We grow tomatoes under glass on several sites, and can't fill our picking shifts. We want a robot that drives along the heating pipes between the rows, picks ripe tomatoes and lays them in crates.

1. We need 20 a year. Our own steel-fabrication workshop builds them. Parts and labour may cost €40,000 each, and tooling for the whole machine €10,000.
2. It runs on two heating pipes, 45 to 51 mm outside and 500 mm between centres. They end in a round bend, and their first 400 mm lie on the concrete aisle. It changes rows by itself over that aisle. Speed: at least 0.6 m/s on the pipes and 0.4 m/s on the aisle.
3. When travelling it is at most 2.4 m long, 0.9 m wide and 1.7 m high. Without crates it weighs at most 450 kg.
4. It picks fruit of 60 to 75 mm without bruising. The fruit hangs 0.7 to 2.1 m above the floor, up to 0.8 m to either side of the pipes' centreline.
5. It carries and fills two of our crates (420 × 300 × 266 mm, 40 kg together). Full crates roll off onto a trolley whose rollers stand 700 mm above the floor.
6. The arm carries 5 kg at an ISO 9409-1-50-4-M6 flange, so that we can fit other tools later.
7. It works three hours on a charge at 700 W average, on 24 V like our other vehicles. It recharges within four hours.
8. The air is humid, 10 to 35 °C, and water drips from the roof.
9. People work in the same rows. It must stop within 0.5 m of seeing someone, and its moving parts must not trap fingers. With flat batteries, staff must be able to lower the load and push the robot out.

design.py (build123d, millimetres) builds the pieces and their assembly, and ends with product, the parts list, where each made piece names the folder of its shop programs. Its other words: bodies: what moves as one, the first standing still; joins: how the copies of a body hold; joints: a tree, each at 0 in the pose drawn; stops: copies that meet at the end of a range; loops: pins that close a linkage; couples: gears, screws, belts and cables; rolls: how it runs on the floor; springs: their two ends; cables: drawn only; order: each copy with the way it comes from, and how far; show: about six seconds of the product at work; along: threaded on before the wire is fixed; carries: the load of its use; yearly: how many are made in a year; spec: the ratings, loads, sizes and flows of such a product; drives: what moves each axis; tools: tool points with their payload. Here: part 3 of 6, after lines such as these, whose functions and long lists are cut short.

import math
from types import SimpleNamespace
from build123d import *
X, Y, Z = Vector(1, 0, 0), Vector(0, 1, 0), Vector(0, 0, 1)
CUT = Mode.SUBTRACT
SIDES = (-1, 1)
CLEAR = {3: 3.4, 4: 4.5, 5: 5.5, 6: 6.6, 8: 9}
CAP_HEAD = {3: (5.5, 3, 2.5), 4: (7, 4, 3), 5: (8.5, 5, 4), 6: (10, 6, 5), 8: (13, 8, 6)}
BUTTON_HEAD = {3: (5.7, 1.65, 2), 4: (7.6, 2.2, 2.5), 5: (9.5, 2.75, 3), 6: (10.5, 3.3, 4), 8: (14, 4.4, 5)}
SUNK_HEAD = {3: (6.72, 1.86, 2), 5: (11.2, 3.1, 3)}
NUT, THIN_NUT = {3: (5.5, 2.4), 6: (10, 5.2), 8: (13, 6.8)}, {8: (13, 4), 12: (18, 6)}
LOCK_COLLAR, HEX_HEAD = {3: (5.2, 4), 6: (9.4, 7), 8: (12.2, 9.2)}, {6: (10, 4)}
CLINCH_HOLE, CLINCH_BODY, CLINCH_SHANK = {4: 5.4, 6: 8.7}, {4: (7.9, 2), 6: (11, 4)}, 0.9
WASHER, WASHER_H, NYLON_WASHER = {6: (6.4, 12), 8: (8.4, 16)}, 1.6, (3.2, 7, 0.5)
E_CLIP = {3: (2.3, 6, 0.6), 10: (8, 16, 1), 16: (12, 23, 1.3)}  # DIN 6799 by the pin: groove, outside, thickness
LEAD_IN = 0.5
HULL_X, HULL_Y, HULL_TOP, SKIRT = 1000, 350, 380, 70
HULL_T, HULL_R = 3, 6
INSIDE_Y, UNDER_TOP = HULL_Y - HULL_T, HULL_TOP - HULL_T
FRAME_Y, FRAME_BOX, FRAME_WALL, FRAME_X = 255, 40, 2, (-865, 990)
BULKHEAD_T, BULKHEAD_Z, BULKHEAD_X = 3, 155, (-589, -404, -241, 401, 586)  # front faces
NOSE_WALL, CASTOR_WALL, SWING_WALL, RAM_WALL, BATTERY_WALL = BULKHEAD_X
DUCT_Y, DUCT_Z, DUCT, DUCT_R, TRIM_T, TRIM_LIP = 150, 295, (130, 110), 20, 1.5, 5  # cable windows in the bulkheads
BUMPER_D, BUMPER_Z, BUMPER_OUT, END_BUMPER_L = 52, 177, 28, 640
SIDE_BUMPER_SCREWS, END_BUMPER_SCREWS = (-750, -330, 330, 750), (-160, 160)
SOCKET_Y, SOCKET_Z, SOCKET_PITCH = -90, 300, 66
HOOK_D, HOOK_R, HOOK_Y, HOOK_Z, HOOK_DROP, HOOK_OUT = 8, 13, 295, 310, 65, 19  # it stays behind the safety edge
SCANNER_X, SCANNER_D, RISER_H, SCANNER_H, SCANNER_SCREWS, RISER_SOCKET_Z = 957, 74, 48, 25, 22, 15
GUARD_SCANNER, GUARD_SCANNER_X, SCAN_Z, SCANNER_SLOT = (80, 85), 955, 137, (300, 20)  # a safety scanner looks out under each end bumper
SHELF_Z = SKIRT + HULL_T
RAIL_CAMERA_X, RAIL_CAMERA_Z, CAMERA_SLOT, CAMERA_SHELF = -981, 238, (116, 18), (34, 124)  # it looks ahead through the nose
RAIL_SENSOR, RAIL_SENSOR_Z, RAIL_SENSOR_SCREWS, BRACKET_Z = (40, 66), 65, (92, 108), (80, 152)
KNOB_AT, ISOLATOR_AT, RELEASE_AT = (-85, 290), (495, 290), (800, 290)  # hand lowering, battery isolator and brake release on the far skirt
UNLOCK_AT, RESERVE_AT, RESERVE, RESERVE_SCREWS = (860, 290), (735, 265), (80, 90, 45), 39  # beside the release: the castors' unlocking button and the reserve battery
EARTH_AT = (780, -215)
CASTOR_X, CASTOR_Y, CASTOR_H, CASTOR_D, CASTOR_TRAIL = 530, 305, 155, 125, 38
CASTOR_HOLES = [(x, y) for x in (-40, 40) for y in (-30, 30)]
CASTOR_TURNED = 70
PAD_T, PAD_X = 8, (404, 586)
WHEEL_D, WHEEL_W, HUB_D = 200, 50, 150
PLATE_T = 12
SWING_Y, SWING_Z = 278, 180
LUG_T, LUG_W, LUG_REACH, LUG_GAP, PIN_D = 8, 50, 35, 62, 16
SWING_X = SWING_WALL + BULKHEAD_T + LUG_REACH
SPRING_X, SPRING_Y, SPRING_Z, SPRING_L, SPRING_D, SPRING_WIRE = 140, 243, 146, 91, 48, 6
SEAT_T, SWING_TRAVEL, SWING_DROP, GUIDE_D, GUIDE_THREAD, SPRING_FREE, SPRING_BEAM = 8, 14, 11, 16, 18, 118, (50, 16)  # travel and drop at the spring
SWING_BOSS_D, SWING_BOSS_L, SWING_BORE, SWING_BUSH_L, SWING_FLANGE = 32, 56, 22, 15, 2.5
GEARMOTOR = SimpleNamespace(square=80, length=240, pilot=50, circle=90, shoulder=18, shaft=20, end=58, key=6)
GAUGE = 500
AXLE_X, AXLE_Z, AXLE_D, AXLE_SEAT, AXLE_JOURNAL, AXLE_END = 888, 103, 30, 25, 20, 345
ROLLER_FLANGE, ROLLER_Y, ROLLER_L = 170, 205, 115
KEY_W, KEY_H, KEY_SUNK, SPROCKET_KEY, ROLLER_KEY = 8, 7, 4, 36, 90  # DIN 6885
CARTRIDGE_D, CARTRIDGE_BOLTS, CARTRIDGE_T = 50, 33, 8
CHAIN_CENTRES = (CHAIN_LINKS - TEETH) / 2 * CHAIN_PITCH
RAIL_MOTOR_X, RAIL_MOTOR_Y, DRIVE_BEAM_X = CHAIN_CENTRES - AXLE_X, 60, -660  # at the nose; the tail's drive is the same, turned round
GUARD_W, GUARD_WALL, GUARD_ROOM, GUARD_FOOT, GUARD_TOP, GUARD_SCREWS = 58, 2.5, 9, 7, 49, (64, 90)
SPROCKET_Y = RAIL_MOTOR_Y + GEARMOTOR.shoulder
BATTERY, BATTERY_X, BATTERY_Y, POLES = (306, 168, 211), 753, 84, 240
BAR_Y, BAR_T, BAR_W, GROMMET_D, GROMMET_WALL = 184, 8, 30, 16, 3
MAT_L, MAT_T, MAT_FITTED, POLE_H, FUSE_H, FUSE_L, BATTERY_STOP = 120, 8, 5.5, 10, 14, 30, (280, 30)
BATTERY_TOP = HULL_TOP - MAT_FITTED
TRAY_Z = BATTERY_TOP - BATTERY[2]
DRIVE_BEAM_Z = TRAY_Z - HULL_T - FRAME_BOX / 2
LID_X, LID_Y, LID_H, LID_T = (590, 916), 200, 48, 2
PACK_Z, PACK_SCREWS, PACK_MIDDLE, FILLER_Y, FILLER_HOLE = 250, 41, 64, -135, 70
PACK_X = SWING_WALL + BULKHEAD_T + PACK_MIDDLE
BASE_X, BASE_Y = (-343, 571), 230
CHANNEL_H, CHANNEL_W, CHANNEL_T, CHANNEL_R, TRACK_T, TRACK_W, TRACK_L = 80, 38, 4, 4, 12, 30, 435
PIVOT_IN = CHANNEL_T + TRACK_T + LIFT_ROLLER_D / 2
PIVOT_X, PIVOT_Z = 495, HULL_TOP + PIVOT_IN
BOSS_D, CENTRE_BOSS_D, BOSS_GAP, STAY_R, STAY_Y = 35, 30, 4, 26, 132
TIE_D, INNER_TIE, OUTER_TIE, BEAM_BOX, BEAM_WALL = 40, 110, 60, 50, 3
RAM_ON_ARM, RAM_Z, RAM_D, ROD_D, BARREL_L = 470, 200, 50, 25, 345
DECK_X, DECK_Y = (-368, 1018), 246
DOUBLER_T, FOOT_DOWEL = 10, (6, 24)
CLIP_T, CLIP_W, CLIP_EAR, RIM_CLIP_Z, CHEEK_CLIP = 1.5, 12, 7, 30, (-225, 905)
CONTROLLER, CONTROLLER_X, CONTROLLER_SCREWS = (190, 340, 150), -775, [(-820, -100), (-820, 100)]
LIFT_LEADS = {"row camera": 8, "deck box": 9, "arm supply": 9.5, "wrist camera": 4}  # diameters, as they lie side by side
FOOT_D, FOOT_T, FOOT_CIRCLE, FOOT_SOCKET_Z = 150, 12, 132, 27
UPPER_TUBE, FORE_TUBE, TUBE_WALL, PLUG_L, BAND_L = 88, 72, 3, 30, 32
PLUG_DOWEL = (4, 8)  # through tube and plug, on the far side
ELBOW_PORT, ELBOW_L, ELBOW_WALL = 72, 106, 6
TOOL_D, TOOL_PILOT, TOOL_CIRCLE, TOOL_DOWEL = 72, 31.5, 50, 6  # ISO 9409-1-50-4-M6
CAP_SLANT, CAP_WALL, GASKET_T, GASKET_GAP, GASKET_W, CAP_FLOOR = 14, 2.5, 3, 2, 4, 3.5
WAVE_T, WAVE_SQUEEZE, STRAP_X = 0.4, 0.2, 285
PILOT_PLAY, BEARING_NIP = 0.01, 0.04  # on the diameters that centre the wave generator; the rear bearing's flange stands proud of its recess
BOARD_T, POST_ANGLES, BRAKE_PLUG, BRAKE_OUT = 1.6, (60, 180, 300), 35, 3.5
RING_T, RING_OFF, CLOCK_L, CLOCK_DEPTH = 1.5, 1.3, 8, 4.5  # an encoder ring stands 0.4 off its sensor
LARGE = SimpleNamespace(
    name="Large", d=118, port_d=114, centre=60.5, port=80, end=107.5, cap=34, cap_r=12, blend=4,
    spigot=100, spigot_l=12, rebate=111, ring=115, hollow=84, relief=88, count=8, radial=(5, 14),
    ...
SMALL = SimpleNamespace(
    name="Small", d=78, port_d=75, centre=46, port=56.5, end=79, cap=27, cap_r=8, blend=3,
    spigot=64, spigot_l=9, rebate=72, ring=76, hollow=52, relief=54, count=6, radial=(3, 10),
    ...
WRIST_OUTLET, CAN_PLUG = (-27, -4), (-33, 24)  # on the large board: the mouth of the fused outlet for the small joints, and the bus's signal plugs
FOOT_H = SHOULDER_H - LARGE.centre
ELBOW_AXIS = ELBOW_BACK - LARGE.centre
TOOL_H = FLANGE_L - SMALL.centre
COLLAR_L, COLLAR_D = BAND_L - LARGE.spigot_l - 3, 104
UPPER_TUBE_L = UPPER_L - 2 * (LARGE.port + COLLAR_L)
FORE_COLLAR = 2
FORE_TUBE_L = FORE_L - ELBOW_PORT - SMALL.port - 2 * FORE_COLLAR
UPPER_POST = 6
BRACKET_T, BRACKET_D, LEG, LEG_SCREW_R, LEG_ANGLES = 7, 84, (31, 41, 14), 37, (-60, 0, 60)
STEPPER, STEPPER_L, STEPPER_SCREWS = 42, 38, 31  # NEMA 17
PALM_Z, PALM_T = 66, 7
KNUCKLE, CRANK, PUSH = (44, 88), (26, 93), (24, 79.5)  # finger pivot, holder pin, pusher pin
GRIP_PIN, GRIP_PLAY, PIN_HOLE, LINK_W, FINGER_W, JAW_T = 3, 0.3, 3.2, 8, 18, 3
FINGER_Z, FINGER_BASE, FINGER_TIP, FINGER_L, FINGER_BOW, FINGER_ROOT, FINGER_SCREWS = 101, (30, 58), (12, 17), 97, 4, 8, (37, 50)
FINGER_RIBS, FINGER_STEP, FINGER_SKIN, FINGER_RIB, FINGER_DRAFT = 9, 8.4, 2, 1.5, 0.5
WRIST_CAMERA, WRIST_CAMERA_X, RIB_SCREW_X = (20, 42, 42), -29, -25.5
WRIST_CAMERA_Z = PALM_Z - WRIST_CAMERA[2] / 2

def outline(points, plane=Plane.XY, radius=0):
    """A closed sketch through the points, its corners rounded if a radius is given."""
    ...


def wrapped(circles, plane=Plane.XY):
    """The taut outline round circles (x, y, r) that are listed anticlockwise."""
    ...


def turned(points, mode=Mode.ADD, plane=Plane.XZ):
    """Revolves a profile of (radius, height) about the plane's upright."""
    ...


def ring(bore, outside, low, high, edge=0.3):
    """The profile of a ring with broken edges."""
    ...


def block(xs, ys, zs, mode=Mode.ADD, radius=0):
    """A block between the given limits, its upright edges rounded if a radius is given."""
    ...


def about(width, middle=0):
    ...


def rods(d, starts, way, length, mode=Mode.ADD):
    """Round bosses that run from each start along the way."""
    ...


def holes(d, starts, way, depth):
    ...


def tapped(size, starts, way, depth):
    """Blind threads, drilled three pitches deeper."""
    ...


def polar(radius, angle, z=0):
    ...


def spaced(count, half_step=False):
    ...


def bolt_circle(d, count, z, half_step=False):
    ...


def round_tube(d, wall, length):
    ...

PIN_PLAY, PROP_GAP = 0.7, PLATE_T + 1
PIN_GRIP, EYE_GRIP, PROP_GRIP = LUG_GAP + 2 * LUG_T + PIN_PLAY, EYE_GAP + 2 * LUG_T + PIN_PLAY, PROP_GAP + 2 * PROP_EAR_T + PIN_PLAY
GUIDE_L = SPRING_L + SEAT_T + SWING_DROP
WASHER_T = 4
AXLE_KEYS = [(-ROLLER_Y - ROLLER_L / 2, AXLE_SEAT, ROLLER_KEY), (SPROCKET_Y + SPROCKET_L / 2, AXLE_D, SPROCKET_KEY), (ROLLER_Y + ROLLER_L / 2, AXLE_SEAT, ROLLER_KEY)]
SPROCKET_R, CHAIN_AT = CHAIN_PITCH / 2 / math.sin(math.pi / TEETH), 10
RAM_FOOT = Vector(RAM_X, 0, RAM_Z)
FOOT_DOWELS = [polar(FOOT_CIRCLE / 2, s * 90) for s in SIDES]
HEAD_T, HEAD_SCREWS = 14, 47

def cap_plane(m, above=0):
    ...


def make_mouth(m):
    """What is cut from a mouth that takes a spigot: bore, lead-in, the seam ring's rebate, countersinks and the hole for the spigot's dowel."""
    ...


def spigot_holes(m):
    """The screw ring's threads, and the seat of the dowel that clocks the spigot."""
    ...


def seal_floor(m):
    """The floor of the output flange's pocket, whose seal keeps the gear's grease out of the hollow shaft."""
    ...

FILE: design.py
def make_wave_spring(m):
    width, rise = (m.bearing[1] - m.lip - 0.8) / 2, m.preload + WAVE_SQUEEZE - WAVE_T
    with BuildPart() as spring:
        for angle in range(15, 360, 15):
            middle = polar((m.bearing[1] + m.lip) / 4, angle, WAVE_T / 2 + rise * math.cos(math.radians(1.5 * angle)) ** 2)
            with BuildSketch(Plane(middle, x_dir=polar(1, angle), z_dir=polar(1, angle + 90))):
                Rectangle(width, WAVE_T)
        loft()
    return spring.part


def rotor_span(m):
    return m.stator[0] + 3, m.stator[1] - 3


def shaft_steps(m):
    """(diameter, up to): inner seal, wave generator, front bearing, collar, rotor, rear bearing, brake hub."""
    d = m.bearing[0]
    return [(m.inner_seal[0], m.gear[0] + 0.5), (d - 0.97, m.wave), (d + 0.01, m.front), (m.rotor_seat, m.front + 1.5), (m.rotor_seat + 4, rotor_span(m)[0]), (m.rotor_seat, m.wall - m.bearing[2]),
            (d + 0.01, m.wall - 0.3), (d - 1.04, m.board_z - 3)]


def make_rotor_shaft(m):
    steps, low = shaft_steps(m), seal_floor(m) + 0.5
    profile = [(m.bore / 2, low)]
    for k, (d, high) in enumerate(steps):
        rising, falling = k < 3, k > 4
        profile += [(d / 2 - 0.2, low), (d / 2, low + 0.7)] if rising else [(d / 2, low)]
        profile += [(d / 2, high - 0.3), (d / 2 - 0.3, high)] if falling else [(d / 2, high)]
        low = high
    with BuildPart() as shaft:
        turned(profile + [(m.bore / 2, low)])
    return shaft.part


def make_cable_tube(m):
    return round_tube(m.tube, 1, m.top - m.floor - 1)


def cap_body(m, wall):
    with BuildPart() as body:
        rods(m.d - 2 * wall, [(0, 0, m.end - 30)], Z, m.cap + 60)
        split(bisect_by=cap_plane(m, m.cap - wall), keep=Keep.BOTTOM)
        fillet(body.edges().filter_by(GeomType.ELLIPSE), m.cap_r - wall)
    return body.part


def cap_seat(m):
    return m.board_z + BOARD_T + UPPER_POST


def make_cap(m):
    spots = [polar(m.post_r, angle, cap_seat(m)) for angle in POST_ANGLES]
    with BuildPart() as cap:
        add(cap_body(m, 0))
        add(cap_body(m, CAP_WALL), mode=CUT)
        split(bisect_by=cap_plane(m, GASKET_GAP), keep=Keep.TOP)
        rods(10.4, spots, Z, m.cap + 20)
        add(cap_body(m, 0), mode=Mode.INTERSECT)
        holes(CLEAR[3], spots, Z, CAP_FLOOR)
        holes(7.4, [spot + CAP_FLOOR * Z for spot in spots], Z, m.cap + 20)
    return cap.part


def make_cap_gasket(m):
    """Oval, as the slanted cut is. Drawn free; between cap and housing it is squeezed by a third."""
    longer = round(m.d / math.cos(math.radians(CAP_SLANT)) - m.d, 1)
    with BuildPart() as gasket:
        with BuildSketch():
            SlotCenterToCenter(longer, m.d - 0.4)
            SlotCenterToCenter(longer, m.d - 0.4 - 2 * GASKET_W, mode=CUT)
        extrude(amount=GASKET_T)
    return gasket.part


def seam_wall(m):
    """The ring is stretched 2 % onto its rebate."""
    return round((m.ring - 0.98 * m.rebate) / 2, 2)


def make_seam_ring(m):
    return round_tube(m.ring, seam_wall(m), m.spigot_l + 0.5)


def make_drive_board(m):
    with BuildPart() as board:
        with BuildSketch():
            Circle(m.board_d / 2)
            with Locations((m.board_flat, 0)):
                Rectangle(m.board_d, m.board_d, align=(Align.MIN, Align.CENTER), mode=CUT)
            Circle(m.tube / 2 + 1, mode=CUT)
            with Locations(*[polar(m.post_r, angle) for angle in POST_ANGLES]):
                Circle(1.6, mode=CUT)
            pegs = [(m.bus[0] - m.bus_peg, s * m.bus[1]) for s in (1, -1)] + [(WRIST_OUTLET[0], WRIST_OUTLET[1] - SMALL.bus_peg)] * (m is LARGE)
            with Locations(*pegs):  # the sockets' pegs
                Circle(1.5, mode=CUT)
        extrude(amount=BOARD_T)
    return board.part

def make_gear_case(m):
    """Outer race of the crossed roller bearing with the hat flexspline."""
    (low, high), r, cup = m.gear, (m.gear_d - PILOT_PLAY) / 2, m.spline / 2 - 0.1
    with BuildPart() as case:
        turned([(m.race / 2, low), (r, low), (r, high - LEAD_IN), (r - LEAD_IN, high), (cup - 0.7, high), (cup - 0.7, low), (cup, low),
                (cup, high - m.diaphragm), (m.race / 2, high - m.diaphragm)])
        holes(CLEAR[m.gear_screw[0]], bolt_circle(m.gear_circle, m.count, low, True), Z, high)
    return case.part


def make_gear_output(m):
    """Circular spline on the inner race."""
    with BuildPart() as output:
        turned(ring(m.spline, m.race - 0.1, m.out_z, m.gear[1] - m.diaphragm - 0.1))
        holes(m.out_screw[0], bolt_circle(m.out_circle, m.count, m.out_z), Z, 2 * m.out_screw[0] + 1)
    return output.part


def make_wave_generator(m):
    with BuildPart() as wave:
        turned(ring(m.bearing[0] - 1, m.spline - 1.7, m.gear[0] + 0.5, m.wave))
    return wave.part


def make_stator(m):
    (low, high), r, bore = m.stator, m.stator_d / 2 - 0.02, m.rotor_d / 2 + 0.5
    with BuildPart() as stator:
        turned([(bore + 1.5, low), (r - 3, low), (r - 2, low + 3), (r, low + 3), (r, high), (bore + 1.5, high), (bore, high - 3), (bore, low + 3)])
    return stator.part


def make_ring(bore, outside, low, high):  # rotors, seals and the lead nut
    with BuildPart() as part:
        turned(ring(bore, outside, low, high))
    return part.part


def make_bearing_ring(m, outer):
    bore, outside, width = m.bearing
    return make_ring(m.inner_ring + 0.1, outside, 0, width) if outer else make_ring(bore, m.inner_ring, 0, width)


def make_rear_bearing(m):
    """The flanged outer ring, which locates the rotor both ways."""
    (_, outside, width), (rim, rim_t), bore = m.bearing, m.rim, m.inner_ring / 2 + 0.05
    with BuildPart() as bearing:
        turned([(bore, 0), (outside / 2 - 0.3, 0), (outside / 2, 0.3), (outside / 2, width - rim_t), (rim / 2, width - rim_t), (rim / 2, width), (bore, width)])
    return bearing.part


def make_brake(m):
    hub, disc = m.bearing[0] / 2 + 3, m.wall + m.brake_flange + 1
    with BuildPart() as brake:
        turned([(hub + 0.2, m.wall), (m.post_r + 4.5, m.wall), (m.post_r + 4.5, m.wall + m.brake_flange), (m.brake_d / 2, m.wall + m.brake_flange), (m.brake_d / 2, m.brake),
                (hub + 0.2, m.brake), (hub + 0.2, disc + 2.1), (m.brake_d / 2 - 3, disc + 2.1), (m.brake_d / 2 - 3, disc - 0.1), (hub + 0.2, disc - 0.1)])
        block((m.lead[1] - m.lead[0] / 2, m.d), about(2 * m.lead[0] + 2), (m.wall, m.brake), CUT, m.lead[0])
        holes(CLEAR[3], [polar(m.post_r, angle, m.wall) for angle in POST_ANGLES], Z, m.brake_flange)
    return brake.part


def hub_sizes(m):
    """Radius and top of the brake's hub, and the height of its set screw."""
    return m.bearing[0] / 2 + 3, m.board_z - RING_OFF - RING_T, m.brake + m.hub_screw / 2 + 0.5


def make_brake_disc(m):
    """Its nose backs the rear bearing's inner ring."""
    bore, disc, (hub, top, screw) = m.bearing[0] / 2 - 0.5, m.wall + m.brake_flange + 1, hub_sizes(m)
    with BuildPart() as rotor:
        turned([(bore + 0.3, m.wall), (m.inner_ring / 2 - 0.3, m.wall), (m.inner_ring / 2 - 0.3, m.wall + 1), (hub, m.wall + 1), (hub, disc), (m.brake_d / 2 - 3.5, disc), (m.brake_d / 2 - 3.5, disc + 2), (hub, disc + 2),
                (hub, top), (bore, top), (bore, m.wall + 0.3)])
        holes(m.hub_screw, [(0, 0, screw)], -X, hub)
    return rotor.part


def make_motor_encoder(m):
    """A ring of many poles on the brake's hub. Its field dies within a pole's width, so that the sensor across the board does not see it."""
    hub, top, _ = hub_sizes(m)
    with BuildPart() as encoder:
        turned([(m.bore / 2, top), (hub + 0.03, top), (hub + 0.03, top - 0.6), (m.ring_d / 2, top - 0.6), (m.ring_d / 2, top + RING_T), (m.bore / 2, top + RING_T)])
    return encoder.part


RING_HUB, RING_SCREW_DOWN = 4.5, 2


def make_joint_encoder(m):
    """The same poles on a hub, which a set screw holds on the cable tube."""
    bore, hub, low = m.tube / 2 + 0.02, m.tube / 2 + RING_HUB, m.board_z + BOARD_T + RING_OFF
    with BuildPart() as encoder:
        turned([(bore + 0.3, low), (m.ring_d / 2, low), (m.ring_d / 2, low + RING_T), (hub, low + RING_T), (hub, m.top), (bore, m.top), (bore, low + 0.3)])
        holes(3, [(0, 0, m.top - RING_SCREW_DOWN)], -X, hub)
    return encoder.part


def post_sizes(m):
    """Height and stud of the spacer that holds the brake and carries the board."""
    return m.board_z - m.wall - m.brake_flange, m.brake_flange + 5


# ---------------------------------------------------------------- Arm links

def make_foot():
    m = LARGE
    with BuildPart() as foot:
        turned([(m.relief / 2, 0), (FOOT_D / 2 - 4, 0), (FOOT_D / 2, 4), (FOOT_D / 2, FOOT_T - 1), (FOOT_D / 2 - 1, FOOT_T), (m.d / 2, FOOT_T), (m.d / 2 - 1, FOOT_T + 1),
                (m.d / 2 - 1, FOOT_H), (m.relief / 2, FOOT_H)])
        add(Pos(0, 0, FOOT_H) * make_mouth(m), mode=CUT)
        holes(CLEAR[8], bolt_circle(FOOT_CIRCLE, 4, 0, True), Z, FOOT_T)
        holes(FOOT_DOWEL[0] + 0.1, FOOT_DOWELS, Z, FOOT_T)
        holes(20, [(-m.d / 2, 0, FOOT_SOCKET_Z)], X, m.d / 4)
    return foot.part


SOCKET_OUT, PLUG_END = 15, 70


def make_arm_socket():
    """An angled M23 socket on an M20 stud; its outlet looks along x."""
    with BuildPart() as socket:
        block(about(26), about(24), (0, 28), radius=5)
        rods(20, [(0, 0, 0)], -Z, 12)
        rods(23, [(13, 0, SOCKET_OUT)], X, 14)
    return socket.part


def make_arm_plug():
    with BuildPart() as plug:
        turned([(0, 27), (11.5, 27), (11.5, 16), (13.5, 16), (13.5, 36), (12, 38), (12, PLUG_END - 10), (8, PLUG_END), (0, PLUG_END)], plane=Plane((0, 0, SOCKET_OUT), x_dir=Y, z_dir=-Z))
    return plug.part


def tube_end(m, tube, collar_d, collar_l, far):
    """A spigot for a joint's port, and a plug that is bonded into the link's tube and clocked there by a dowel."""
    r, plug, top = m.spigot / 2 - 0.02, tube / 2 - TUBE_WALL - 0.15, collar_l + PLUG_L
    bore = min(plug - 3, m.hollow / 2)
    inside = [(bore, top), (bore, 4), (m.hollow / 2, 0)] if bore < m.hollow / 2 else [(plug - 3, top), (plug - 3, collar_l + 6), (bore, collar_l + 2)]
    turned([(m.hollow / 2, -m.spigot_l), (r - LEAD_IN, -m.spigot_l), (r, LEAD_IN - m.spigot_l), (r, 0.2), (collar_d / 2, 0.2), (collar_d / 2, collar_l),
            (plug, collar_l), (plug, top - 1), (plug - 1, top)] + inside)
    holes(PLUG_DOWEL[0], [(0, 0, collar_l + PLUG_L / 2)], far, tube / 2)
    spigot_holes(m)


BAND_SCREW_Z = 9


def make_upper_tube_end():
    with BuildPart() as end:
        tube_end(LARGE, UPPER_TUBE, COLLAR_D, COLLAR_L, -X)
        for s in SIDES:
            tapped(3, [(0, s * COLLAR_D / 2, BAND_SCREW_Z)], -s * Y, 7)
    return end.part


def make_fore_tube_end():
    with BuildPart() as end:
        tube_end(SMALL, FORE_TUBE, FORE_TUBE, FORE_COLLAR, X)
    return end.part


def link_tube(d, length, far):
    with BuildPart() as tube:
        add(round_tube(d, TUBE_WALL, length))
        holes(PLUG_DOWEL[0], [(0, 0, z) for z in about(length - PLUG_L, length / 2)], far, d / 2)
    return tube.part


def make_upper_tube():
    return link_tube(UPPER_TUBE, UPPER_TUBE_L, -X)


def make_fore_tube():
    return link_tube(FORE_TUBE, FORE_TUBE_L, X)


STRAP_W, STRAP_T, LEAD_D, EYE_D = 10, 1, LIFT_LEADS["wrist camera"], 8
STRAP_EYE = (FORE_TUBE + EYE_D) / 2


def make_cable_strap():
    """Guides the wrist camera's lead on the far side of the forearm; the lead runs in its eye, so that the wrist draws slack from the deck."""
    with BuildPart() as strap:
        for grow, mode in ((STRAP_T, Mode.ADD), (0, CUT)):
            extrude(wrapped([(0, 0, FORE_TUBE / 2 + grow), (STRAP_EYE, 0, EYE_D / 2 + grow)]), STRAP_W / 2, both=True, mode=mode)
    return strap.part


BAND_SEAT = COLLAR_D / 2 + 2.5


def make_band():
    """Half of the cover over the screws at each end of the upper arm."""
    m = LARGE
    low, high = -0.7 - m.spigot_l, BAND_L - m.spigot_l
    with BuildPart() as band:
        turned([(m.rebate / 2 + 0.2, low), (m.d / 2, low), (m.d / 2, 4), (m.d / 2 - 4, high - 2), (m.d / 2 - 7, high), (UPPER_TUBE / 2 + 0.3, high), (UPPER_TUBE / 2 + 0.3, COLLAR_L + 0.4),
                (COLLAR_D / 2, COLLAR_L + 0.4), (COLLAR_D / 2, 0.6), (m.rebate / 2 + 0.2, 0.6)])
        split(bisect_by=Plane.XZ.offset(-0.2), keep=Keep.BOTTOM)
        holes(CLEAR[3], [(0, COLLAR_D / 2 - 1, BAND_SCREW_Z)], Y, 10)
        holes(6.4, [(0, BAND_SEAT, BAND_SCREW_Z)], Y, 10)
    return band.part


ELBOW_MOUTH = Plane((ELBOW_PORT, 0, ELBOW_AXIS), x_dir=Z, z_dir=X)
ELBOW_DOME = 20


def crowned(points, wall):
    """Revolves a profile that starts on the axis and ends in the elbow's crown, the wall's thickness in from its outside."""
    rim, top = (LARGE.port_d / 2 - wall, ELBOW_L + 12 - wall), (0, ELBOW_L + 24 - wall)
    with BuildSketch(Plane.XZ) as section:
        with BuildLine():
            Polyline(top, *points, rim)
            TangentArc(top, rim, tangent=(1, 0))
        make_face()
        fillet(section.vertices().filter_by(lambda v: (Vector(v) - Vector(rim)).length < 0.01), ELBOW_DOME - wall)
    revolve(section.sketch, Axis.Z)


def make_elbow_skin(stock=0):
    with BuildPart() as skin:
        crowned([(0, -stock), (LARGE.port_d / 2, -stock)], 0)
        with Locations(Plane((0, 0, ELBOW_AXIS), x_dir=Z, z_dir=X)):
            Cylinder(SMALL.port_d / 2, ELBOW_PORT + stock, align=(Align.CENTER, Align.CENTER, Align.MIN))
        fillet([e for e in skin.edges() if e.geom_type not in (GeomType.LINE, GeomType.CIRCLE)], SMALL.blend)
    return skin.part


def make_elbow_room(reach=0):
    """The cored hollow, which runs out through both mouths."""
    r = LARGE.port_d / 2 - ELBOW_WALL
    with BuildPart() as room:
        crowned([(0, -reach), (LARGE.relief / 2, -reach), (LARGE.relief / 2, LARGE.spigot_l + 7), (r, LARGE.spigot_l + 15)], ELBOW_WALL)
        rods(SMALL.relief, [(0, 0, ELBOW_AXIS)], X, ELBOW_PORT + reach)
    return room.part


def make_elbow():
    with BuildPart() as elbow:
        add(make_elbow_skin())
        add(make_elbow_room(), mode=CUT)
        add(Rot(180, 0, 0) * make_mouth(LARGE), mode=CUT)
        add(ELBOW_MOUTH * make_mouth(SMALL), mode=CUT)
    return elbow.part


def make_tool_head():
    """Its mouth is z = 0; the tool flange looks down."""
    m, r, face = SMALL, TOOL_D / 2, -TOOL_H
    with BuildPart() as head:
        turned([(m.relief / 2, 0), (r, 0), (r, face + 7), (31.5, face + 3), (31.5, face + LEAD_IN), (31, face), (TOOL_PILOT / 2 + LEAD_IN, face), (TOOL_PILOT / 2, face + LEAD_IN),
                (TOOL_PILOT / 2, face + 6), (7, face + 6), (7, face + 16), (m.relief / 2, face + 16)])
        add(make_mouth(m), mode=CUT)
        tapped(6, bolt_circle(TOOL_CIRCLE, 4, face, True), Z, 10)
        holes(TOOL_DOWEL, [(TOOL_CIRCLE / 2, 0, face)], Z, 16)
    return head.part


# ---------------------------------------------------------------- Gripper

def across(y):
    """The plane of a finger's linkage, y to its side: sketches are in (radius, depth)."""
    return Plane.XZ.offset(-y)


PALM_SCREWS = [polar(LEG_SCREW_R, angle) for angle in LEG_ANGLES[::2]] + [RIB_SCREW_X * X]  # between the fingers


def make_gripper_bracket():
    with BuildPart() as bracket:
        turned([(6, -5), (TOOL_PILOT / 2 - 0.7, -5), (TOOL_PILOT / 2 - 0.2, -4.5), (TOOL_PILOT / 2 - 0.2, 0), (31.5, 0), (33, 5), (BRACKET_D / 2, 14), (BRACKET_D / 2, 18),
                (LEG[0] + 1, 18), (LEG[0] + 0.5, BRACKET_T), (6, BRACKET_T)])
        with Locations(*[Rot(0, 0, angle) * Pos((LEG[0] + LEG[1]) / 2, 0, 16) for angle in LEG_ANGLES]):
            Box(LEG[1] - LEG[0], LEG[2], PALM_Z - 16, align=(Align.CENTER, Align.CENTER, Align.MIN))
        block((WRIST_CAMERA_X, WRIST_CAMERA_X + 3), about(56), (16, PALM_Z))
        block((WRIST_CAMERA_X, -STEPPER / 2 - 0.5), about(9), (BRACKET_T, PALM_Z))
        holes(CLEAR[3], [(WRIST_CAMERA_X, y, WRIST_CAMERA_Z) for y in about(26)], X, 3)
        holes(CLEAR[6], bolt_circle(TOOL_CIRCLE, 4, 0, True), Z, BRACKET_T)
        holes(TOOL_DOWEL + 0.2, [(TOOL_CIRCLE / 2, 0, 0)], Z, BRACKET_T)
        holes(2.3, [spot + PALM_Z * Z for spot in PALM_SCREWS], -Z, 12)
    return bracket.part


STEPPER_HOLES = [(x, y) for x in about(STEPPER_SCREWS) for y in about(STEPPER_SCREWS)]
FORK_T = 4.7


def make_knuckle_fork():
    with BuildPart() as fork:
        for s in SIDES:
            extrude(wrapped([(*KNUCKLE, 6), (31, PALM_Z + 4, 2), (41, PALM_Z + 4, 2)], across(s * (FINGER_W / 2 + GRIP_PLAY))), FORK_T, dir=s * Y)
        holes(PIN_HOLE, [(KNUCKLE[0], -FINGER_W, KNUCKLE[1])], Y, 2 * FINGER_W)
    return fork.part


def make_palm():
    with BuildPart() as palm:
        turned([(11.2, PALM_Z), (BRACKET_D / 2 + 3, PALM_Z), (BRACKET_D / 2 + 3, PALM_Z + PALM_T), (11.2, PALM_Z + PALM_T)])
        block((-BRACKET_D, WRIST_CAMERA_X), about(WRIST_CAMERA[1]), (PALM_Z, PALM_Z + PALM_T), CUT, 2)  # the camera looks past here, between two fingers
        fork = make_knuckle_fork()
        with PolarLocations(0, 3):
            add(fork)
        holes(CLEAR[3], [Vector(spot) + PALM_Z * Z for spot in STEPPER_HOLES + PALM_SCREWS], Z, PALM_T)
        holes(6.2, [(x, y, PALM_Z + 4) for x, y in STEPPER_HOLES], Z, PALM_T)
    return palm.part


NUT_D, PUSHER_T = 12, 9


def make_pusher():
    with BuildPart() as pusher:
        for angle in spaced(3):
            plane = Plane((0, 0, PUSH[1]), x_dir=polar(1, angle), z_dir=polar(1, angle - 90))
            with BuildSketch(plane):
                with Locations((PUSH[0] / 2, 0)):
                    SlotCenterToCenter(PUSH[0], PUSHER_T - 1)
                with Locations((PUSH[0], 0)):
                    Circle(PIN_HOLE / 2, mode=CUT)
            extrude(amount=LINK_W, both=True)
            with BuildSketch(plane):
                with Locations((PUSH[0] + 1, 0)):
                    Rectangle(13, 2 * PUSHER_T)
            extrude(amount=LINK_W / 2 + GRIP_PLAY, both=True, mode=CUT)
        rods(22, [(0, 0, PUSH[1] - PUSHER_T / 2)], Z, PUSHER_T)
        holes(NUT_D + 0.1, [(0, 0, PUSH[1] - PUSHER_T)], Z, 2 * PUSHER_T)
    return pusher.part


def make_finger_link():
    with BuildPart() as link:
        extrude(wrapped([(*PUSH, 3.8), (*CRANK, 3.8)], across(0)), LINK_W / 2, both=True)
        holes(PIN_HOLE, [(r, -LINK_W, z) for r, z in (PUSH, CRANK)], Y, 2 * LINK_W)
    return link.part


JAW_W = FINGER_W + 2 * JAW_T
GRIP_PINS = {"Knuckle pin": FINGER_W + 2 * (GRIP_PLAY + FORK_T), "Crank pin": FINGER_W, "Push pin": 2 * LINK_W}  # what each passes through


def make_finger_holder():
    with BuildPart() as holder:
        extrude(wrapped([(*KNUCKLE, 5), (FINGER_BASE[1] - 1, FINGER_Z - 2, 1), (FINGER_BASE[0] + 1, FINGER_Z - 2, 1), (*CRANK, 4.2)], across(0)), FINGER_W / 2, both=True)
        block((0, 60), about(LINK_W + 2 * GRIP_PLAY), (PALM_Z, FINGER_Z - 3), CUT)
        block(FINGER_BASE, about(JAW_W), (FINGER_Z - 3, FINGER_Z + FINGER_ROOT))
        block(FINGER_BASE, about(FINGER_W), (FINGER_Z, FINGER_Z + FINGER_ROOT), CUT)
        holes(PIN_HOLE, [(r, -FINGER_W, z) for r, z in (KNUCKLE, CRANK)], Y, 2 * FINGER_W)
        holes(CLEAR[3], [(r, -FINGER_W, FINGER_Z + FINGER_ROOT / 2) for r in FINGER_SCREWS], Y, 2 * FINGER_W)
    return holder.part


def make_finger():
    """A fin-ray finger of soft polyurethane: two skins tied by ribs. Under 8 N its hollow face gives 6 mm while its tip stays, so that it closes behind the fruit."""
    def skins(depth):
        share = (depth - FINGER_Z) / FINGER_L
        inner, outer = (base + (tip - base) * share for base, tip in zip(FINGER_BASE, FINGER_TIP))
        return inner + 4 * FINGER_BOW * share * (1 - share), outer

    tip, middle = FINGER_Z + FINGER_L, FINGER_Z + FINGER_L / 2
    with BuildPart() as finger:
        with BuildSketch(across(0)):
            with BuildLine():
                back = Polyline((FINGER_BASE[0], FINGER_Z), (FINGER_BASE[1], FINGER_Z), (FINGER_TIP[1], tip), (FINGER_TIP[0], tip))
                ThreePointArc(back @ 1, (skins(middle)[0], middle), back @ 0)
            make_face()
        extrude(amount=FINGER_W / 2, both=True, taper=FINGER_DRAFT)
        for k in range(FINGER_RIBS):
            low = FINGER_Z + FINGER_ROOT + k * FINGER_STEP
            high = low + FINGER_STEP - FINGER_RIB
            (a, b), (c, d) = skins(low), skins(high)
            cell = [(a + FINGER_SKIN, low), (b - FINGER_SKIN, low), (d - FINGER_SKIN, high), (c + FINGER_SKIN, high)]
            extrude(outline(cell, across(0), 0.6), FINGER_W / 2, both=True, taper=-FINGER_DRAFT, mode=CUT)
        holes(CLEAR[3], [(r, -FINGER_W, FINGER_Z + FINGER_ROOT / 2) for r in FINGER_SCREWS], Y, 2 * FINGER_W)
    return finger.part


def make_stepper():
    with BuildPart() as motor:
        block(about(STEPPER), about(STEPPER), (PALM_Z - STEPPER_L, PALM_Z))
        chamfer(motor.edges().filter_by(Axis.Z), 4)
        rods(22, [(0, 0, PALM_Z)], Z, 2)
        block(about(12), about(16), (PALM_Z - STEPPER_L - 6, PALM_Z - STEPPER_L))
        holes(8.1, [(0, 0, PALM_Z + 2)], -Z, 30)
        holes(22.4, [(0, 0, PALM_Z - 8)], -Z, 16)
        holes(3, [(x, y, PALM_Z) for x, y in STEPPER_HOLES], -Z, 5.5)
    return motor.part


def make_lead_screw():  # Tr8 x 2 on the rotor
    with BuildPart() as screw:
        rods(8, [(0, 0, PALM_Z - 27.9)], Z, 56)
        rods(22, [(0, 0, PALM_Z - 8.1)], -Z, 15.8)
    return screw.part


def make_wrist_camera():
    deep, wide, high = WRIST_CAMERA
    with BuildPart() as camera:
        block((WRIST_CAMERA_X - deep, WRIST_CAMERA_X), about(wide), about(high, WRIST_CAMERA_Z), radius=4)
        holes(9, [(WRIST_CAMERA_X - deep / 2, y, WRIST_CAMERA_Z + high / 2) for y in about(18)], -Z, 1.5)
        holes(3, [(WRIST_CAMERA_X, y, WRIST_CAMERA_Z) for y in about(26)], -X, 7)
    return camera.part


# ---------------------------------------------------------------- Standard parts

def hex_socket(key, top, depth):
    with BuildSketch(Plane.XY.offset(top)) as socket:
        RegularPolygon(key / 2, 6, major_radius=False)
    extrude(socket.sketch, depth, dir=-Z, mode=CUT)


def shank(size, length):
    tip = 0.12 * size
    return [(0, -length), (size / 2 - tip, -length), (size / 2, tip - length)]


def make_cap_screw(size, length):
    d, h, key = CAP_HEAD[size]
    with BuildPart() as screw:
        turned(shank(size, length) + [(size / 2, 0), (d / 2, 0), (d / 2, 0.9 * h), (d / 2 - 0.1 * h, h), (0, h)])
        hex_socket(key, h, 0.55 * h)
    return screw.part


def make_button_screw(size, length):
    d, h, key = BUTTON_HEAD[size]
    with BuildPart() as screw:
        turned(shank(size, length) + [(size / 2, 0), (d / 2, 0), (d / 2, 0.15 * h), (0.45 * d, 0.4 * h), (0.33 * d, 0.8 * h), (0.23 * d, h), (0, h)])
        hex_socket(key, h, 0.6 * h)
    return screw.part


def make_hexagon_screw(size, length):
    key, h = HEX_HEAD[size]
    with BuildPart() as screw:
        with BuildSketch():
            RegularPolygon(key / 2, 6, major_radius=False)
        extrude(amount=h)
        turned(shank(size, length) + [(size / 2, 0), (0, 0)])
    return screw.part


def make_sunk_screw(size, length):
    d, h, key = SUNK_HEAD[size]
    with BuildPart() as screw:
        turned(shank(size, length) + [(size / 2, -h), (d / 2, 0), (0, 0)])
        hex_socket(key, 0, 0.7 * h)
    return screw.part


def make_tapping_screw(length):
    with BuildPart() as screw:
        turned([(0, -length), (0.5, -length), (1.45, 2 - length), (1.45, 0), (2.8, 0), (2.8, 1.4), (1.8, 2.3), (0, 2.4)])
        for size in ((3, 0.7), (0.7, 3)):
            block(about(size[0]), about(size[1]), (1, 2.4), CUT)
    return screw.part


def make_set_screw(size, length):
    with BuildPart() as screw:
        turned(shank(size, length) + [(size / 2, 0), (0, 0)])
        hex_socket(size / 2, 0, size / 2)
    return screw.part


def make_nut(size, thin=False, lock=False):
    key, h = (THIN_NUT if thin else NUT)[size]
    with BuildPart() as nut:
        with BuildSketch():
            RegularPolygon(key / 2, 6, major_radius=False)
            Circle(size / 2, mode=CUT)
        extrude(amount=h)
        if lock:
            d, top = LOCK_COLLAR[size]
            turned([(size / 2, h), (d / 2, h), (0.43 * d, top), (size / 2, top)])
    return nut.part


def make_clinch_nut(size):
    (d, h), shank_r = CLINCH_BODY[size], CLINCH_HOLE[size] / 2
    with BuildPart() as nut:
        turned([(size / 2, -CLINCH_SHANK), (shank_r, -CLINCH_SHANK), (shank_r, 0), (d / 2, 0), (d / 2, h), (size / 2, h)])
    return nut.part


def make_nylon_washer():
    bore, d, h = NYLON_WASHER
    return round_tube(d, (d - bore) / 2, h)


def make_washer(size):
    return round_tube(WASHER[size][1], (WASHER[size][1] - WASHER[size][0]) / 2, WASHER_H)


def make_spacer(size, height, stud):
    """A hexagon spacer, tapped above, with a stud below z = 0."""
    with BuildPart() as spacer:
        with BuildSketch():
            RegularPolygon(CAP_HEAD[size][0] / 2, 6, major_radius=False)
        extrude(amount=height)
        if stud:
            rods(size, [(0, 0, 0)], -Z, stud)
        holes(size, [(0, 0, height)], -Z, spacer_thread(size, height))
    return spacer.part


def spacer_thread(size, height):
    return min(height - 1, 2.4 * size)


def make_dowel(d, length):
    with BuildPart() as pin:
        turned([(0, 0), (d / 2 - 0.3, 0), (d / 2, 0.5), (d / 2, length - 0.5), (d / 2 - 0.3, length), (0, length)])
    return pin.part


def make_clip(pin):
    groove, outside, thickness = E_CLIP[pin]
    with BuildPart() as clip:
        with BuildSketch():
            Circle(outside / 2)
            Circle(groove / 2, mode=CUT)
            Rectangle(outside, 0.87 * groove, align=(Align.MIN, Align.CENTER), mode=CUT)
        extrude(amount=thickness)
    return clip.part


def make_gland():  # M16 x 1.5
    with BuildPart() as gland:
        with BuildSketch():
            RegularPolygon(9.5, 6, major_radius=False)
        extrude(amount=3.5)
        turned([(0, -8), (8, -8), (8, 0), (7.6, 0), (7.6, 5.5), (10.6, 5.5), (10.6, 19), (7.6, 25), (0, 25)])
        holes(10, [(0, 0, -8)], Z, 33)
    return gland.part


# ---------------------------------------------------------------- Places, bodies and the order of assembly

places, bodies, joins, joints, couples, drives, stops, loops, springs, standard = {}, {"chassis": []}, [], [], [], [], [], [], [], {}
# Screws in the joints, on shafts and on the running gear go in with thread-locker, which is not listed
SCREW_KINDS = {"Cap": "ISO4762", "Button": "ISO7380", "Countersunk": "ISO10642", "Set": "ISO4026", "Hexagon": "ISO4017"}
NUT_KINDS = {"Lock": "ISO10511", "Thin": "ISO4035"}
FLIP, ENDS = Rot(180, 0, 0), {"nose": Rot(0, 0, 0), "tail": Rot(0, 0, 180)}


def at(origin, z_dir, x_dir=None):
    return Plane(origin, x_dir=x_dir, z_dir=z_dir).location


def up(place):
    return Plane(place).z_dir


def fit(piece, place, body="chassis", **held):
    """Places one copy on a body, joined as held says (weld=[copies], press=copy), and gives its name."""
    places.setdefault(piece, []).append(place)
    name = f"{piece}-{len(places[piece])}"
    bodies.setdefault(body, []).append(name)
    for how, others in held.items():
        joins.extend([name, other, how] for other in ([others] if isinstance(others, str) else others))
    return name


def put(copies, way=None, travel=None, **more):
    step = {"put": [copies] if isinstance(copies, str) else list(copies), **more}
    return step if way is None else {**step, "from": way, "travel": travel}


def group(name, steps):
    return {"group": name, "steps": steps}


def fastener(piece, bought, place, body, **held):
    standard[piece] = {"bought": bought}
    return fit(piece, place, body, **held)


def screws(kind, size, length, seats, body="chassis", clear=4, then=None, locked=False):
    """Screws on their seats; one step for each way that they come from, with a second move where they are brought in round a corner."""
    ways = {}
    for seat in seats:
        if kind == "Tapping":
            name = fastener(f"Tapping screw {size}x{length}", f"TAPPING {size}x{length}", seat, body)
        else:
            name = fastener(f"{kind} screw M{size}x{length}" + ", thread lock" * locked, f"{SCREW_KINDS[kind]} M{size}x{length}", seat, body)
        ways.setdefault(tuple(round(v, 6) for v in up(seat)), []).append(name)
    return [put(names, path=[(length + clear) * Vector(way), then]) if then else put(names, way, length + clear) for way, names in ways.items()]


def washered(size, length, seats, body="chassis", clear=4, kind="Cap"):
    """Screws that bear on plastic, on a slot or on a cable's lug."""
    washers = [fastener(f"Washer M{size}", f"ISO7089 M{size}", seat, body) for seat in seats]
    return [put(washers, up(seats[0]), length + clear), *screws(kind, size, length, [seat * Pos(0, 0, WASHER_H) for seat in seats], body, clear)]


def nuts(kind, size, seats, travel=30, then=None, body="chassis"):
    names = [fastener(f"{kind} nut M{size}", f"{NUT_KINDS[kind]} M{size}", seat, body) for seat in seats]
    return put(names, path=[travel * up(seats[0]), then]) if then else put(names, up(seats[0]), travel)


def clinch(size, seats, sheet, body="chassis"):
    """Nuts pressed into a sheet from behind."""
    return put([fastener(f"Clinch nut M{size}", f"CLINCH M{size}", seat, body, press=sheet) for seat in seats], up(seats[0]), 10)


def dowel(d, length, place, body, into):
    return fastener(f"Dowel {d:g}x{length}", f"ISO2338 {d:g}x{length}", place, body, press=into)


def clip(bore, place):
    return [put(fit(f"Cable clip {bore}", place, "deck"), up(place), 20), *screws("Button", 4, 8, [place * Pos(0, 0, 2 * CLIP_T)], "deck")]


def hinge(name, on, moves, place, span=None, **more):
    joints.append({"name": name, "type": "hinge", "on": on, "moves": moves, "at": place.position, "axis": up(place), **({"range": span} if span else {}), **more})


def pinned(piece, d, grip, place, body, travel=25):
    """A clevis pin about the place, and its clip, which is pushed on along the place's x."""
    head, groove = place * Pos(0, 0, (PIN_PLAY - grip) / 2), E_CLIP[d][0]
    pin = fit(piece, head, body)
    keeper = fastener(f"E-clip {groove:g}", f"DIN6799 {groove:g}", head * Pos(0, 0, grip + 0.02), body)
    return [put(pin, -up(place), grip + 12), put(keeper, -Plane(place).x_dir, travel)]


def clevis(place, body):
    return pinned("Clevis pin", PIN_D, PIN_GRIP, place, body)


def panel_control(piece, place, sheet, body="chassis"):
    """A 22 mm control through a sheet, with its nut behind."""
    return [put(fit(piece, place, body), up(place), 60), put(fit("Panel nut", place * Pos(0, 0, -sheet - 6), body), -up(place), 45)]


def lugs(place, body, onto, gap=LUG_GAP):
    """A pair, welded on with a setting pin through both."""
    return [fit("Lug", place * Pos(0, 0, s * (gap + LUG_T) / 2), body, weld=onto) for s in SIDES]


def end_screw(piece, place, body):
    return [put(fit(piece, place, body), up(place), 30), *screws("Button", 8, 16, [place * Pos(0, 0, WASHER_T)], body)]


LOOKOUT, OVER_PIPE = Pos(-GUARD_SCANNER_X, 0, SHELF_Z), Pos(DRIVE_BEAM_X - FRAME_BOX / 2 - HULL_T, -GAUGE / 2, 0)

def chassis_steps():
    hull = fit("Hull", Pos())
    rails = [fit("Frame rail", at((FRAME_X[0], s * FRAME_Y, UNDER_TOP - FRAME_BOX / 2), X, Y), weld=hull) for s in SIDES]
    walls = [fit("Bulkhead", Pos(x, 0, 0), weld=[hull, *rails]) for x in BULKHEAD_X]
    nose, tail = fit("Nose", Pos(), weld=hull), fit("Tail plate", Pos(HULL_X - HULL_T, 0, 0), weld=hull)
    pads = [fit("Castor pad", Pos(e * CASTOR_X, s * CASTOR_Y, CASTOR_H) * Rot(0, 0, 90 - 90 * e), weld=[hull, *(walls[3:] if e > 0 else walls[:2])]) for e in SIDES for s in SIDES]
    beams = [fit("Cross beam", at((x - BEAM_BOX / 2, -INSIDE_Y, z), Y, X), weld=[hull, wall]) for x, z, wall in ((RAM_WALL, RAM_Z, walls[3]), (SWING_WALL, SWING_Z, walls[2]))]
    ears = lugs(at(RAM_FOOT, Y, -X), "chassis", beams[0]) + [lug for s in SIDES for lug in lugs(at((SWING_X, s * SWING_Y, SWING_Z), Y, X), "chassis", walls[2])]
    tray = fit("Battery tray", Pos(0, 0, TRAY_Z), weld=[walls[4], tail])
    ends = [fit("Battery stop", at((x, 0, TRAY_Z), X, Y), weld=tray) for x in about(BATTERY[0] + HULL_T + 3, BATTERY_X)]
    girders = [fit("Drive beam", end * at((DRIVE_BEAM_X, -INSIDE_Y, DRIVE_BEAM_Z), Y, X), weld=hull) for end in ENDS.values()]
    plates = [fit("Motor plate", end * at((RAIL_MOTOR_X, RAIL_MOTOR_Y + PAD_T, AXLE_Z), -Y, X), weld=girder) for end, girder in zip(ENDS.values(), girders)]
    ahead, lookouts = Pos(RAIL_CAMERA_X, 0, RAIL_CAMERA_Z) * Rot(0, 0, -90), [end * LOOKOUT for end in ENDS.values()]
    shelf = fit("Camera shelf", ahead, weld=nose)
    shelves = [fit("Scanner shelf", place, weld=plate) for place, plate in zip(lookouts, (nose, tail))]
    brackets = [fit("Sensor bracket", end * OVER_PIPE * at((0, 0, 0), X, Y), weld=girder) for end, girder in zip(ENDS.values(), girders)]
    bar = fit("Spring beam", at((SPRING_X, 0, SPRING_Z + SPRING_L), Z, Y), weld=hull)
    steps = [put(hull), clinch(6, [at((BATTERY_X, s * BAR_Y, UNDER_TOP), -Z) for s in SIDES], hull), put(rails, -Z, 400), put(walls, -Z, 400), put(nose, -X, 200),
             group("tail", [put(tail), clinch(4, [at((HULL_X - HULL_T, SOCKET_Y, z), -X) for z in about(SOCKET_PITCH, SOCKET_Z)], tail)]), put("@tail", X, 50)]
    steps.append(group("battery tray", [put(tray), put(ends, Z, 50)]))
    steps += [put(copies, -Z, 350) for copies in (shelf, bar, beams, ears, pads, "@battery tray", girders, plates, brackets, shelves)]  # MIG welds, then powder coat
    windows = [at((x + BULKHEAD_T / 2, s * DUCT_Y, DUCT_Z), X, Y) for x in BULKHEAD_X for s in SIDES]
    steps.append(put([fit("Window trim", window) for window in windows], in_place="opened"))  # a strip that is pushed on along the edge

    for s in SIDES:
        steps += [put(fit("Side bumper", at((0, s * HULL_Y, BUMPER_Z), Z, s * Y)), s * Y, 40),
                  *screws("Button", 6, 12, [at((x, s * INSIDE_Y, BUMPER_Z), -s * Y) for x in SIDE_BUMPER_SCREWS]),
                  put(fit("End bumper", at((s * HULL_X, 0, BUMPER_Z), Z, s * X)), s * X, 40),
                  *screws("Button", 6, 12, [at((s * (HULL_X - HULL_T), y, BUMPER_Z), -s * X) for y in END_BUMPER_SCREWS], clear=140 if s > 0 else 4, then=400 * Z if s > 0 else None)]
    socket, isolator = at((HULL_X, SOCKET_Y, SOCKET_Z), X, Z), at((ISOLATOR_AT[0], HULL_Y, ISOLATOR_AT[1]), Y)
    steps += [group("hook", [put(fit("Tail hook", Pos(HULL_X, HOOK_Y, HOOK_Z))), {**nuts("Thin", HOOK_D, [at((HULL_X, HOOK_Y, HOOK_Z), X)]), "from": -X, "travel": 45}]), put("@hook", X, 90),
              nuts("Lock", HOOK_D, [at((HULL_X - HULL_T, HOOK_Y, HOOK_Z), -X)]),
              put(fit("Charge socket", socket), X, 90), *screws("Button", 4, 10, [socket * Pos(x, 0, 4) for x in about(SOCKET_PITCH)]),
              put(fit("Filler plug", Pos(PACK_X, FILLER_Y, HULL_TOP)), Z, 30),
              put(fit("Grommet", Pos(SCANNER_X, 0, HULL_TOP)), Z, 30), put(fit("Scanner riser", Pos(SCANNER_X, 0, HULL_TOP)), Z, 50), put(fit("Laser scanner", Pos(SCANNER_X, 0, HULL_TOP + RISER_H)), Z, 50),
              *screws("Cap", 4, 60, [at((SCANNER_X, s * SCANNER_SCREWS, UNDER_TOP), -Z) for s in SIDES], clear=110, then=350 * Z - 250 * X),
              put(fit("Service socket", at((SCANNER_X + SCANNER_D / 2, 0, HULL_TOP + RISER_SOCKET_Z), X)), X, 30),
              put(fit("Rail camera", ahead), path=[100 * X, -300 * Z]), *screws("Button", 4, 8, [ahead * at((s * HEAD_SCREWS, 0, -HULL_T), -Z) for s in SIDES]),
              *[put(fit("Safety scanner", place), path=[-100 * Plane(place).y_dir, -200 * Z]) for place in lookouts],
              *screws("Button", 4, 10, [place * at((0, s * SCANNER_SCREWS, -HULL_T), -Z) for place in lookouts for s in SIDES]),
              *panel_control("Release switch", at((RELEASE_AT[0], HULL_Y, RELEASE_AT[1]), Y), HULL_T),
              *panel_control("Release button", at((UNLOCK_AT[0], HULL_Y, UNLOCK_AT[1]), Y), HULL_T),
              put(fit("Reserve battery", at((RESERVE_AT[0], INSIDE_Y, RESERVE_AT[1]), -Y, X)), path=[-20 * Y, -400 * Z]),
              *screws("Button", 4, 10, [at((RESERVE_AT[0], HULL_Y, RESERVE_AT[1] + s * RESERVE_SCREWS), Y) for s in SIDES]),
              *panel_control("Lowering knob", at((KNOB_AT[0], HULL_Y, KNOB_AT[1]), Y), HULL_T),
              put(fit("Battery isolator", isolator), path=[-130 * Y, -400 * Z]), put(fit("Panel nut", isolator), Y, 45),
              *screws("Button", 6, 12, [Pos(*EARTH_AT, HULL_TOP)]), nuts("Lock", 6, [at((*EARTH_AT, UNDER_TOP), -Z)]),
              put(fit("Arm controller", Pos(CONTROLLER_X, 0, HULL_TOP)), Z, 100),
              *screws("Button", 6, 12, [at((x, y, UNDER_TOP), -Z) for x, y in CONTROLLER_SCREWS]),
              put(fit("Power pack", Pos(SWING_WALL + BULKHEAD_T, 0, PACK_Z)), -Z, 350),
              *screws("Cap", 8, 16, [at((SWING_WALL, s * PACK_SCREWS, PACK_Z), -X) for s in SIDES], clear=70, then=-300 * Z)]
    bar_top = [Pos(BATTERY_X, s * BAR_Y, HULL_TOP + BAR_T) for s in SIDES]
    fused, *poles = [Pos(x, s * BATTERY_Y, BATTERY_TOP + POLE_H) for x in about(POLES, BATTERY_X) for s in SIDES]
    strap = fit("Battery bar", Pos(BATTERY_X, 0, HULL_TOP))
    mats = [fit("Battery mat", Pos(BATTERY_X, s * BATTERY_Y, HULL_TOP - MAT_T), glue=strap) for s in SIDES]
    steps += [*[put(fit("Battery", Pos(BATTERY_X, s * BATTERY_Y, TRAY_Z)), Z, 400) for s in SIDES],
              put(fit("Pole fuse", fused), Z, 50), *screws("Cap", 8, 25, [fused * Pos(0, 0, FUSE_H)]), *washered(8, 12, poles),
              put([fit("Grommet", Pos(BATTERY_X - POLES / 2, s * BAR_Y, HULL_TOP)) for s in SIDES], Z, 30),
              group("battery bar", [put(strap), put(mats, -Z, 20)]), put("@battery bar", Z, 200), put([fit("Lid spacer", place) for place in bar_top], Z, 200),
              put(fit("Battery lid", Pos(BATTERY_X, 0, HULL_TOP + LID_H) * Rot(180, 0, 0)), Z, 200),
              *screws("Button", 6, 12, [Pos(BATTERY_X, s * BAR_Y, HULL_TOP + LID_H) for s in SIDES])]
    return steps


def gearmotor(piece, place, fixed, shaft, plate):
    """The unit, and the seats of its four screws beyond the plate."""
    return [fit(piece, place, fixed), fit(piece + " shaft", place, shaft)], [place * Pos(spot) for spot in bolt_circle(GEARMOTOR.circle, 4, plate, True)]


def rail_drive_steps():
    steps = []
    for (name, end), kind in zip(ENDS.items(), ("Round", "Oval")):
        body, motor, place = name + " axle", end * at((RAIL_MOTOR_X, RAIL_MOTOR_Y, AXLE_Z), Y, -X), end * at((-AXLE_X, 0, AXLE_Z), Y, Z)
        side = up(place)
        unit, seats = gearmotor("Rail gearmotor", motor, "chassis", name + " pinion", PAD_T)
        pinion = fit("Motor sprocket", motor * Pos(0, 0, GEARMOTOR.shoulder), name + " pinion")
        steps += [put(unit, path=[-65 * side, -400 * Z]), *washered(6, 20, seats, kind="Hexagon"),  # a spanner reaches them behind the chain
                  put(pinion, side, 50), *end_screw("End washer", motor * Pos(0, 0, GEARMOTOR.end), name + " pinion")]
        hinge(name + " drive", "chassis", name + " pinion", at((motor * Pos(0, 0, -15)).position, Y))
        drives.append({"joint": name + " drive", "by": unit, "rated": 28, "peak": 70, "speed": 600, "brake": True})
        axle, wheel = fit("Rail axle", place, body), fit("Axle sprocket", place * Pos(0, 0, SPROCKET_Y), body)
        keys = [fit(f"Key 8x7x{length}", place * Pos(d / 2 - KEY_SUNK, 0, z), body) for z, d, length in AXLE_KEYS]
        built = [put(axle), put(keys[1], Z, 30), put(wheel, side, 300),
                 *screws("Set", 6, 6, [place * at((AXLE_D / 2 + KEY_H - KEY_SUNK + 6, 0, SPROCKET_Y + 28), X)], body, 20), put(keys[::2], Z, 30)]
        for s in SIDES:
            seat = at((place.position.X, s * ROLLER_Y, AXLE_Z), s * Y, Z)
            roller = fit("Rail roller", seat, body, press=axle)
            built += [group(roller, [put(roller), put(fit("Roller tread", seat, body, glue=roller), -s * Y, 90)]), put("@" + roller, s * Y, 160)]
        steps += [group(body, built), put("@" + body, -Z, 250)]
        for s in SIDES:
            seat = at((place.position.X, s * HULL_Y, AXLE_Z), s * Y, X)
            steps += [put([fit(kind + " bearing unit", seat), fit(kind + " bearing ring", seat, body)], s * Y, 100),
                      *screws("Cap", 6, 20, [seat * Pos(k * CARTRIDGE_BOLTS, 0, CARTRIDGE_T) for k in SIDES]),
                      nuts("Lock", 6, [seat * at((k * CARTRIDGE_BOLTS, 0, -HULL_T), -Z, Y) for k in SIDES], 12, -200 * Z)]
        hinge(body, "chassis", body, at(place.position, Y))
        chain, guard = fit("Chain", end * at((-AXLE_X, SPROCKET_Y + CHAIN_AT, AXLE_Z), Y, X)), end * at((-AXLE_X, RAIL_MOTOR_Y + PAD_T, AXLE_Z), Y, X)
        couples.append({"follows": body, "drive": name + " drive", "between": [wheel, pinion], "belt": chain})
        steps += [put(chain, in_place="wound"), put(fit("Chain guard", guard), -Z, 200),
                  *screws("Button", 5, 16, [guard * Pos(CHAIN_CENTRES + x, 0, GUARD_FOOT + GUARD_WALL) for x in GUARD_SCREWS]),
                  put(fit("Rail sensor", end * OVER_PIPE), -Z, 200), *screws("Button", 5, 10, [end * OVER_PIPE * at((HULL_T, 0, z), X) for z in RAIL_SENSOR_SCREWS])]
    return steps


def floor_drive_steps():
    steps = []
    for s, side in zip(SIDES, ("near", "far")):
        swing, wheel = f"{side} swing", f"{side} wheel"
        pivot, motor = at((SWING_X, s * SWING_Y, SWING_Z), s * Y, X), at((0, s * (SWING_Y - PLATE_T / 2), WHEEL_D / 2), s * Y, -Z)
        foot = Vector(SPRING_X, s * SPRING_Y, SPRING_Z)
        arm = fit("Swing arm", at((0, s * SWING_Y, WHEEL_D / 2), -Y, X), swing)
        seat = fit("Spring seat", Pos(foot - SEAT_T * Z) * Rot(0, 0, 90 - 90 * s), swing, weld=arm)
        boss = fit("Swing boss", pivot, swing, weld=arm)
        bushes = [put(fit("Swing bush", at(pivot.position + k * SWING_BOSS_L / 2 * Y, k * Y), swing, press=boss), k * Y, 40) for k in SIDES]
        unit, seats = gearmotor("Wheel gearmotor", motor, swing, wheel, PLATE_T)
        hub = fit("Wheel hub", motor, wheel)
        tyre = fit("Tyre", motor, wheel, glue=hub)
        guide = fit("Spring guide", at(foot + (SPRING_L - GUIDE_L) * Z, -Z))
        spring, sleeve = fit("Wheel spring", Pos(foot)), fit("Bump sleeve", Pos(foot + SWING_TRAVEL * Z), press=guide)
        steps += [group(swing, [put(arm), put(seat, Z, 60), put(boss, s * Y, 80), *bushes, put(unit, -s * Y, 120), *screws("Button", 6, 25, seats, swing),
                                group(wheel, [put(hub), put(tyre, s * Y, 70)]), put("@" + wheel, s * Y, 90),
                                *end_screw("End washer", motor * Pos(0, 0, GEARMOTOR.end), wheel)]),
                  put([spring, sleeve], -Z, 250), put("@" + swing, -Z, 250), *clevis(pivot, "chassis"), put(guide, -Z, 250)]
        drop, travel = (round(math.degrees(way / (SPRING_X - SWING_X)), 1) for way in (SWING_DROP - 1, SWING_TRAVEL - 0.5))
        hinge(swing, "chassis", swing, at(pivot.position, -Y), [-drop, travel])  # in a dip of the floor and on the rails the wheel drops, until it hangs on its guide screw
        hinge(wheel, swing, wheel, at((0, s * (SWING_Y - 20), WHEEL_D / 2), Y))
        stops.extend([{"joint": swing, "at": travel, "between": [seat, sleeve]}, {"joint": swing, "at": -drop, "between": [seat, guide]}])
        springs.append({"copy": spring, "from": [swing, foot], "to": ["chassis", foot + SPRING_L * Z]})
        drives.append({"joint": wheel, "by": unit, "rated": 55, "peak": 140, "speed": 300, "brake": True})
    for k, (e, s) in enumerate((e, s) for e in SIDES for s in SIDES):
        name, place = f"castor {k + 1}", Pos(e * CASTOR_X, s * CASTOR_Y, 0)
        fork = place * Rot(0, 0, CASTOR_TURNED * (k == 0))
        axle = fork * at((CASTOR_TRAIL, 0, CASTOR_D / 2), Y)
        parts = [fit("Castor plate", place * Rot(0, 0, 90 + 90 * s)), fit("Castor fork", fork, name), fit("Castor wheel", axle, name + " wheel"), fit("Castor tread", axle, name + " wheel")]
        steps += [put(parts, -Z, 200), *screws("Cap", 8, 16, [place * at((x, y, CASTOR_H - 5), -Z) for x, y in CASTOR_HOLES])]
        hinge(name, "chassis", name, place * Pos(0, 0, CASTOR_H - 18))
        hinge(name + " wheel", name, name + " wheel", axle)
    return steps


def track_frame(body, z, web, channels, turn):
    """Two channels with their tracks, end stops, pivot bosses and end plate; turn is 1 where the loaded flange is below."""
    place = Pos(0, 0, z) * Rot(90 - 90 * turn, 0, 0)
    rails = [fit(piece, place, body) for piece in channels]
    steps = []
    for s, rail in zip(SIDES, rails):
        start = place * Pos(BASE_X[0] + 5, turn * s * (web - CHANNEL_T - CHANNEL_R - TRACK_W / 2), CHANNEL_T - PIVOT_IN)
        track = fit("Track", start, body, weld=rail)
        stop = fit("Track stop", start * Pos(TRACK_L + TRACK_T / 2, 0, 0), body, weld=[rail, track])
        boss = fit("Base pivot boss" if turn > 0 else "Pivot boss", at((PIVOT_X, s * (web - CHANNEL_T), z), -s * Y), body, weld=rail)
        built = [put(rail), put([track, boss], -s * Y, 70), put(stop, -s * Y, 70)]
        if turn > 0:
            built.append(put(fit("Pivot stay", at((PIVOT_X, s * STAY_Y, z), -Y, X), body, weld=[boss, "Base end plate-1", "Footing-3"]), -s * Y, 30))
        steps.append(group(f"{body} channel {s + 1}", built))
    end = fit("Base end plate" if turn > 0 else "Deck end plate", place * at(((BASE_X if turn > 0 else DECK_X)[1], 0, CHANNEL_H / 2 - PIVOT_IN), X, Z), body, weld=rails)
    return rails, [*steps, put(end), *[put("@" + step["group"], -X, 1500) for step in steps]]
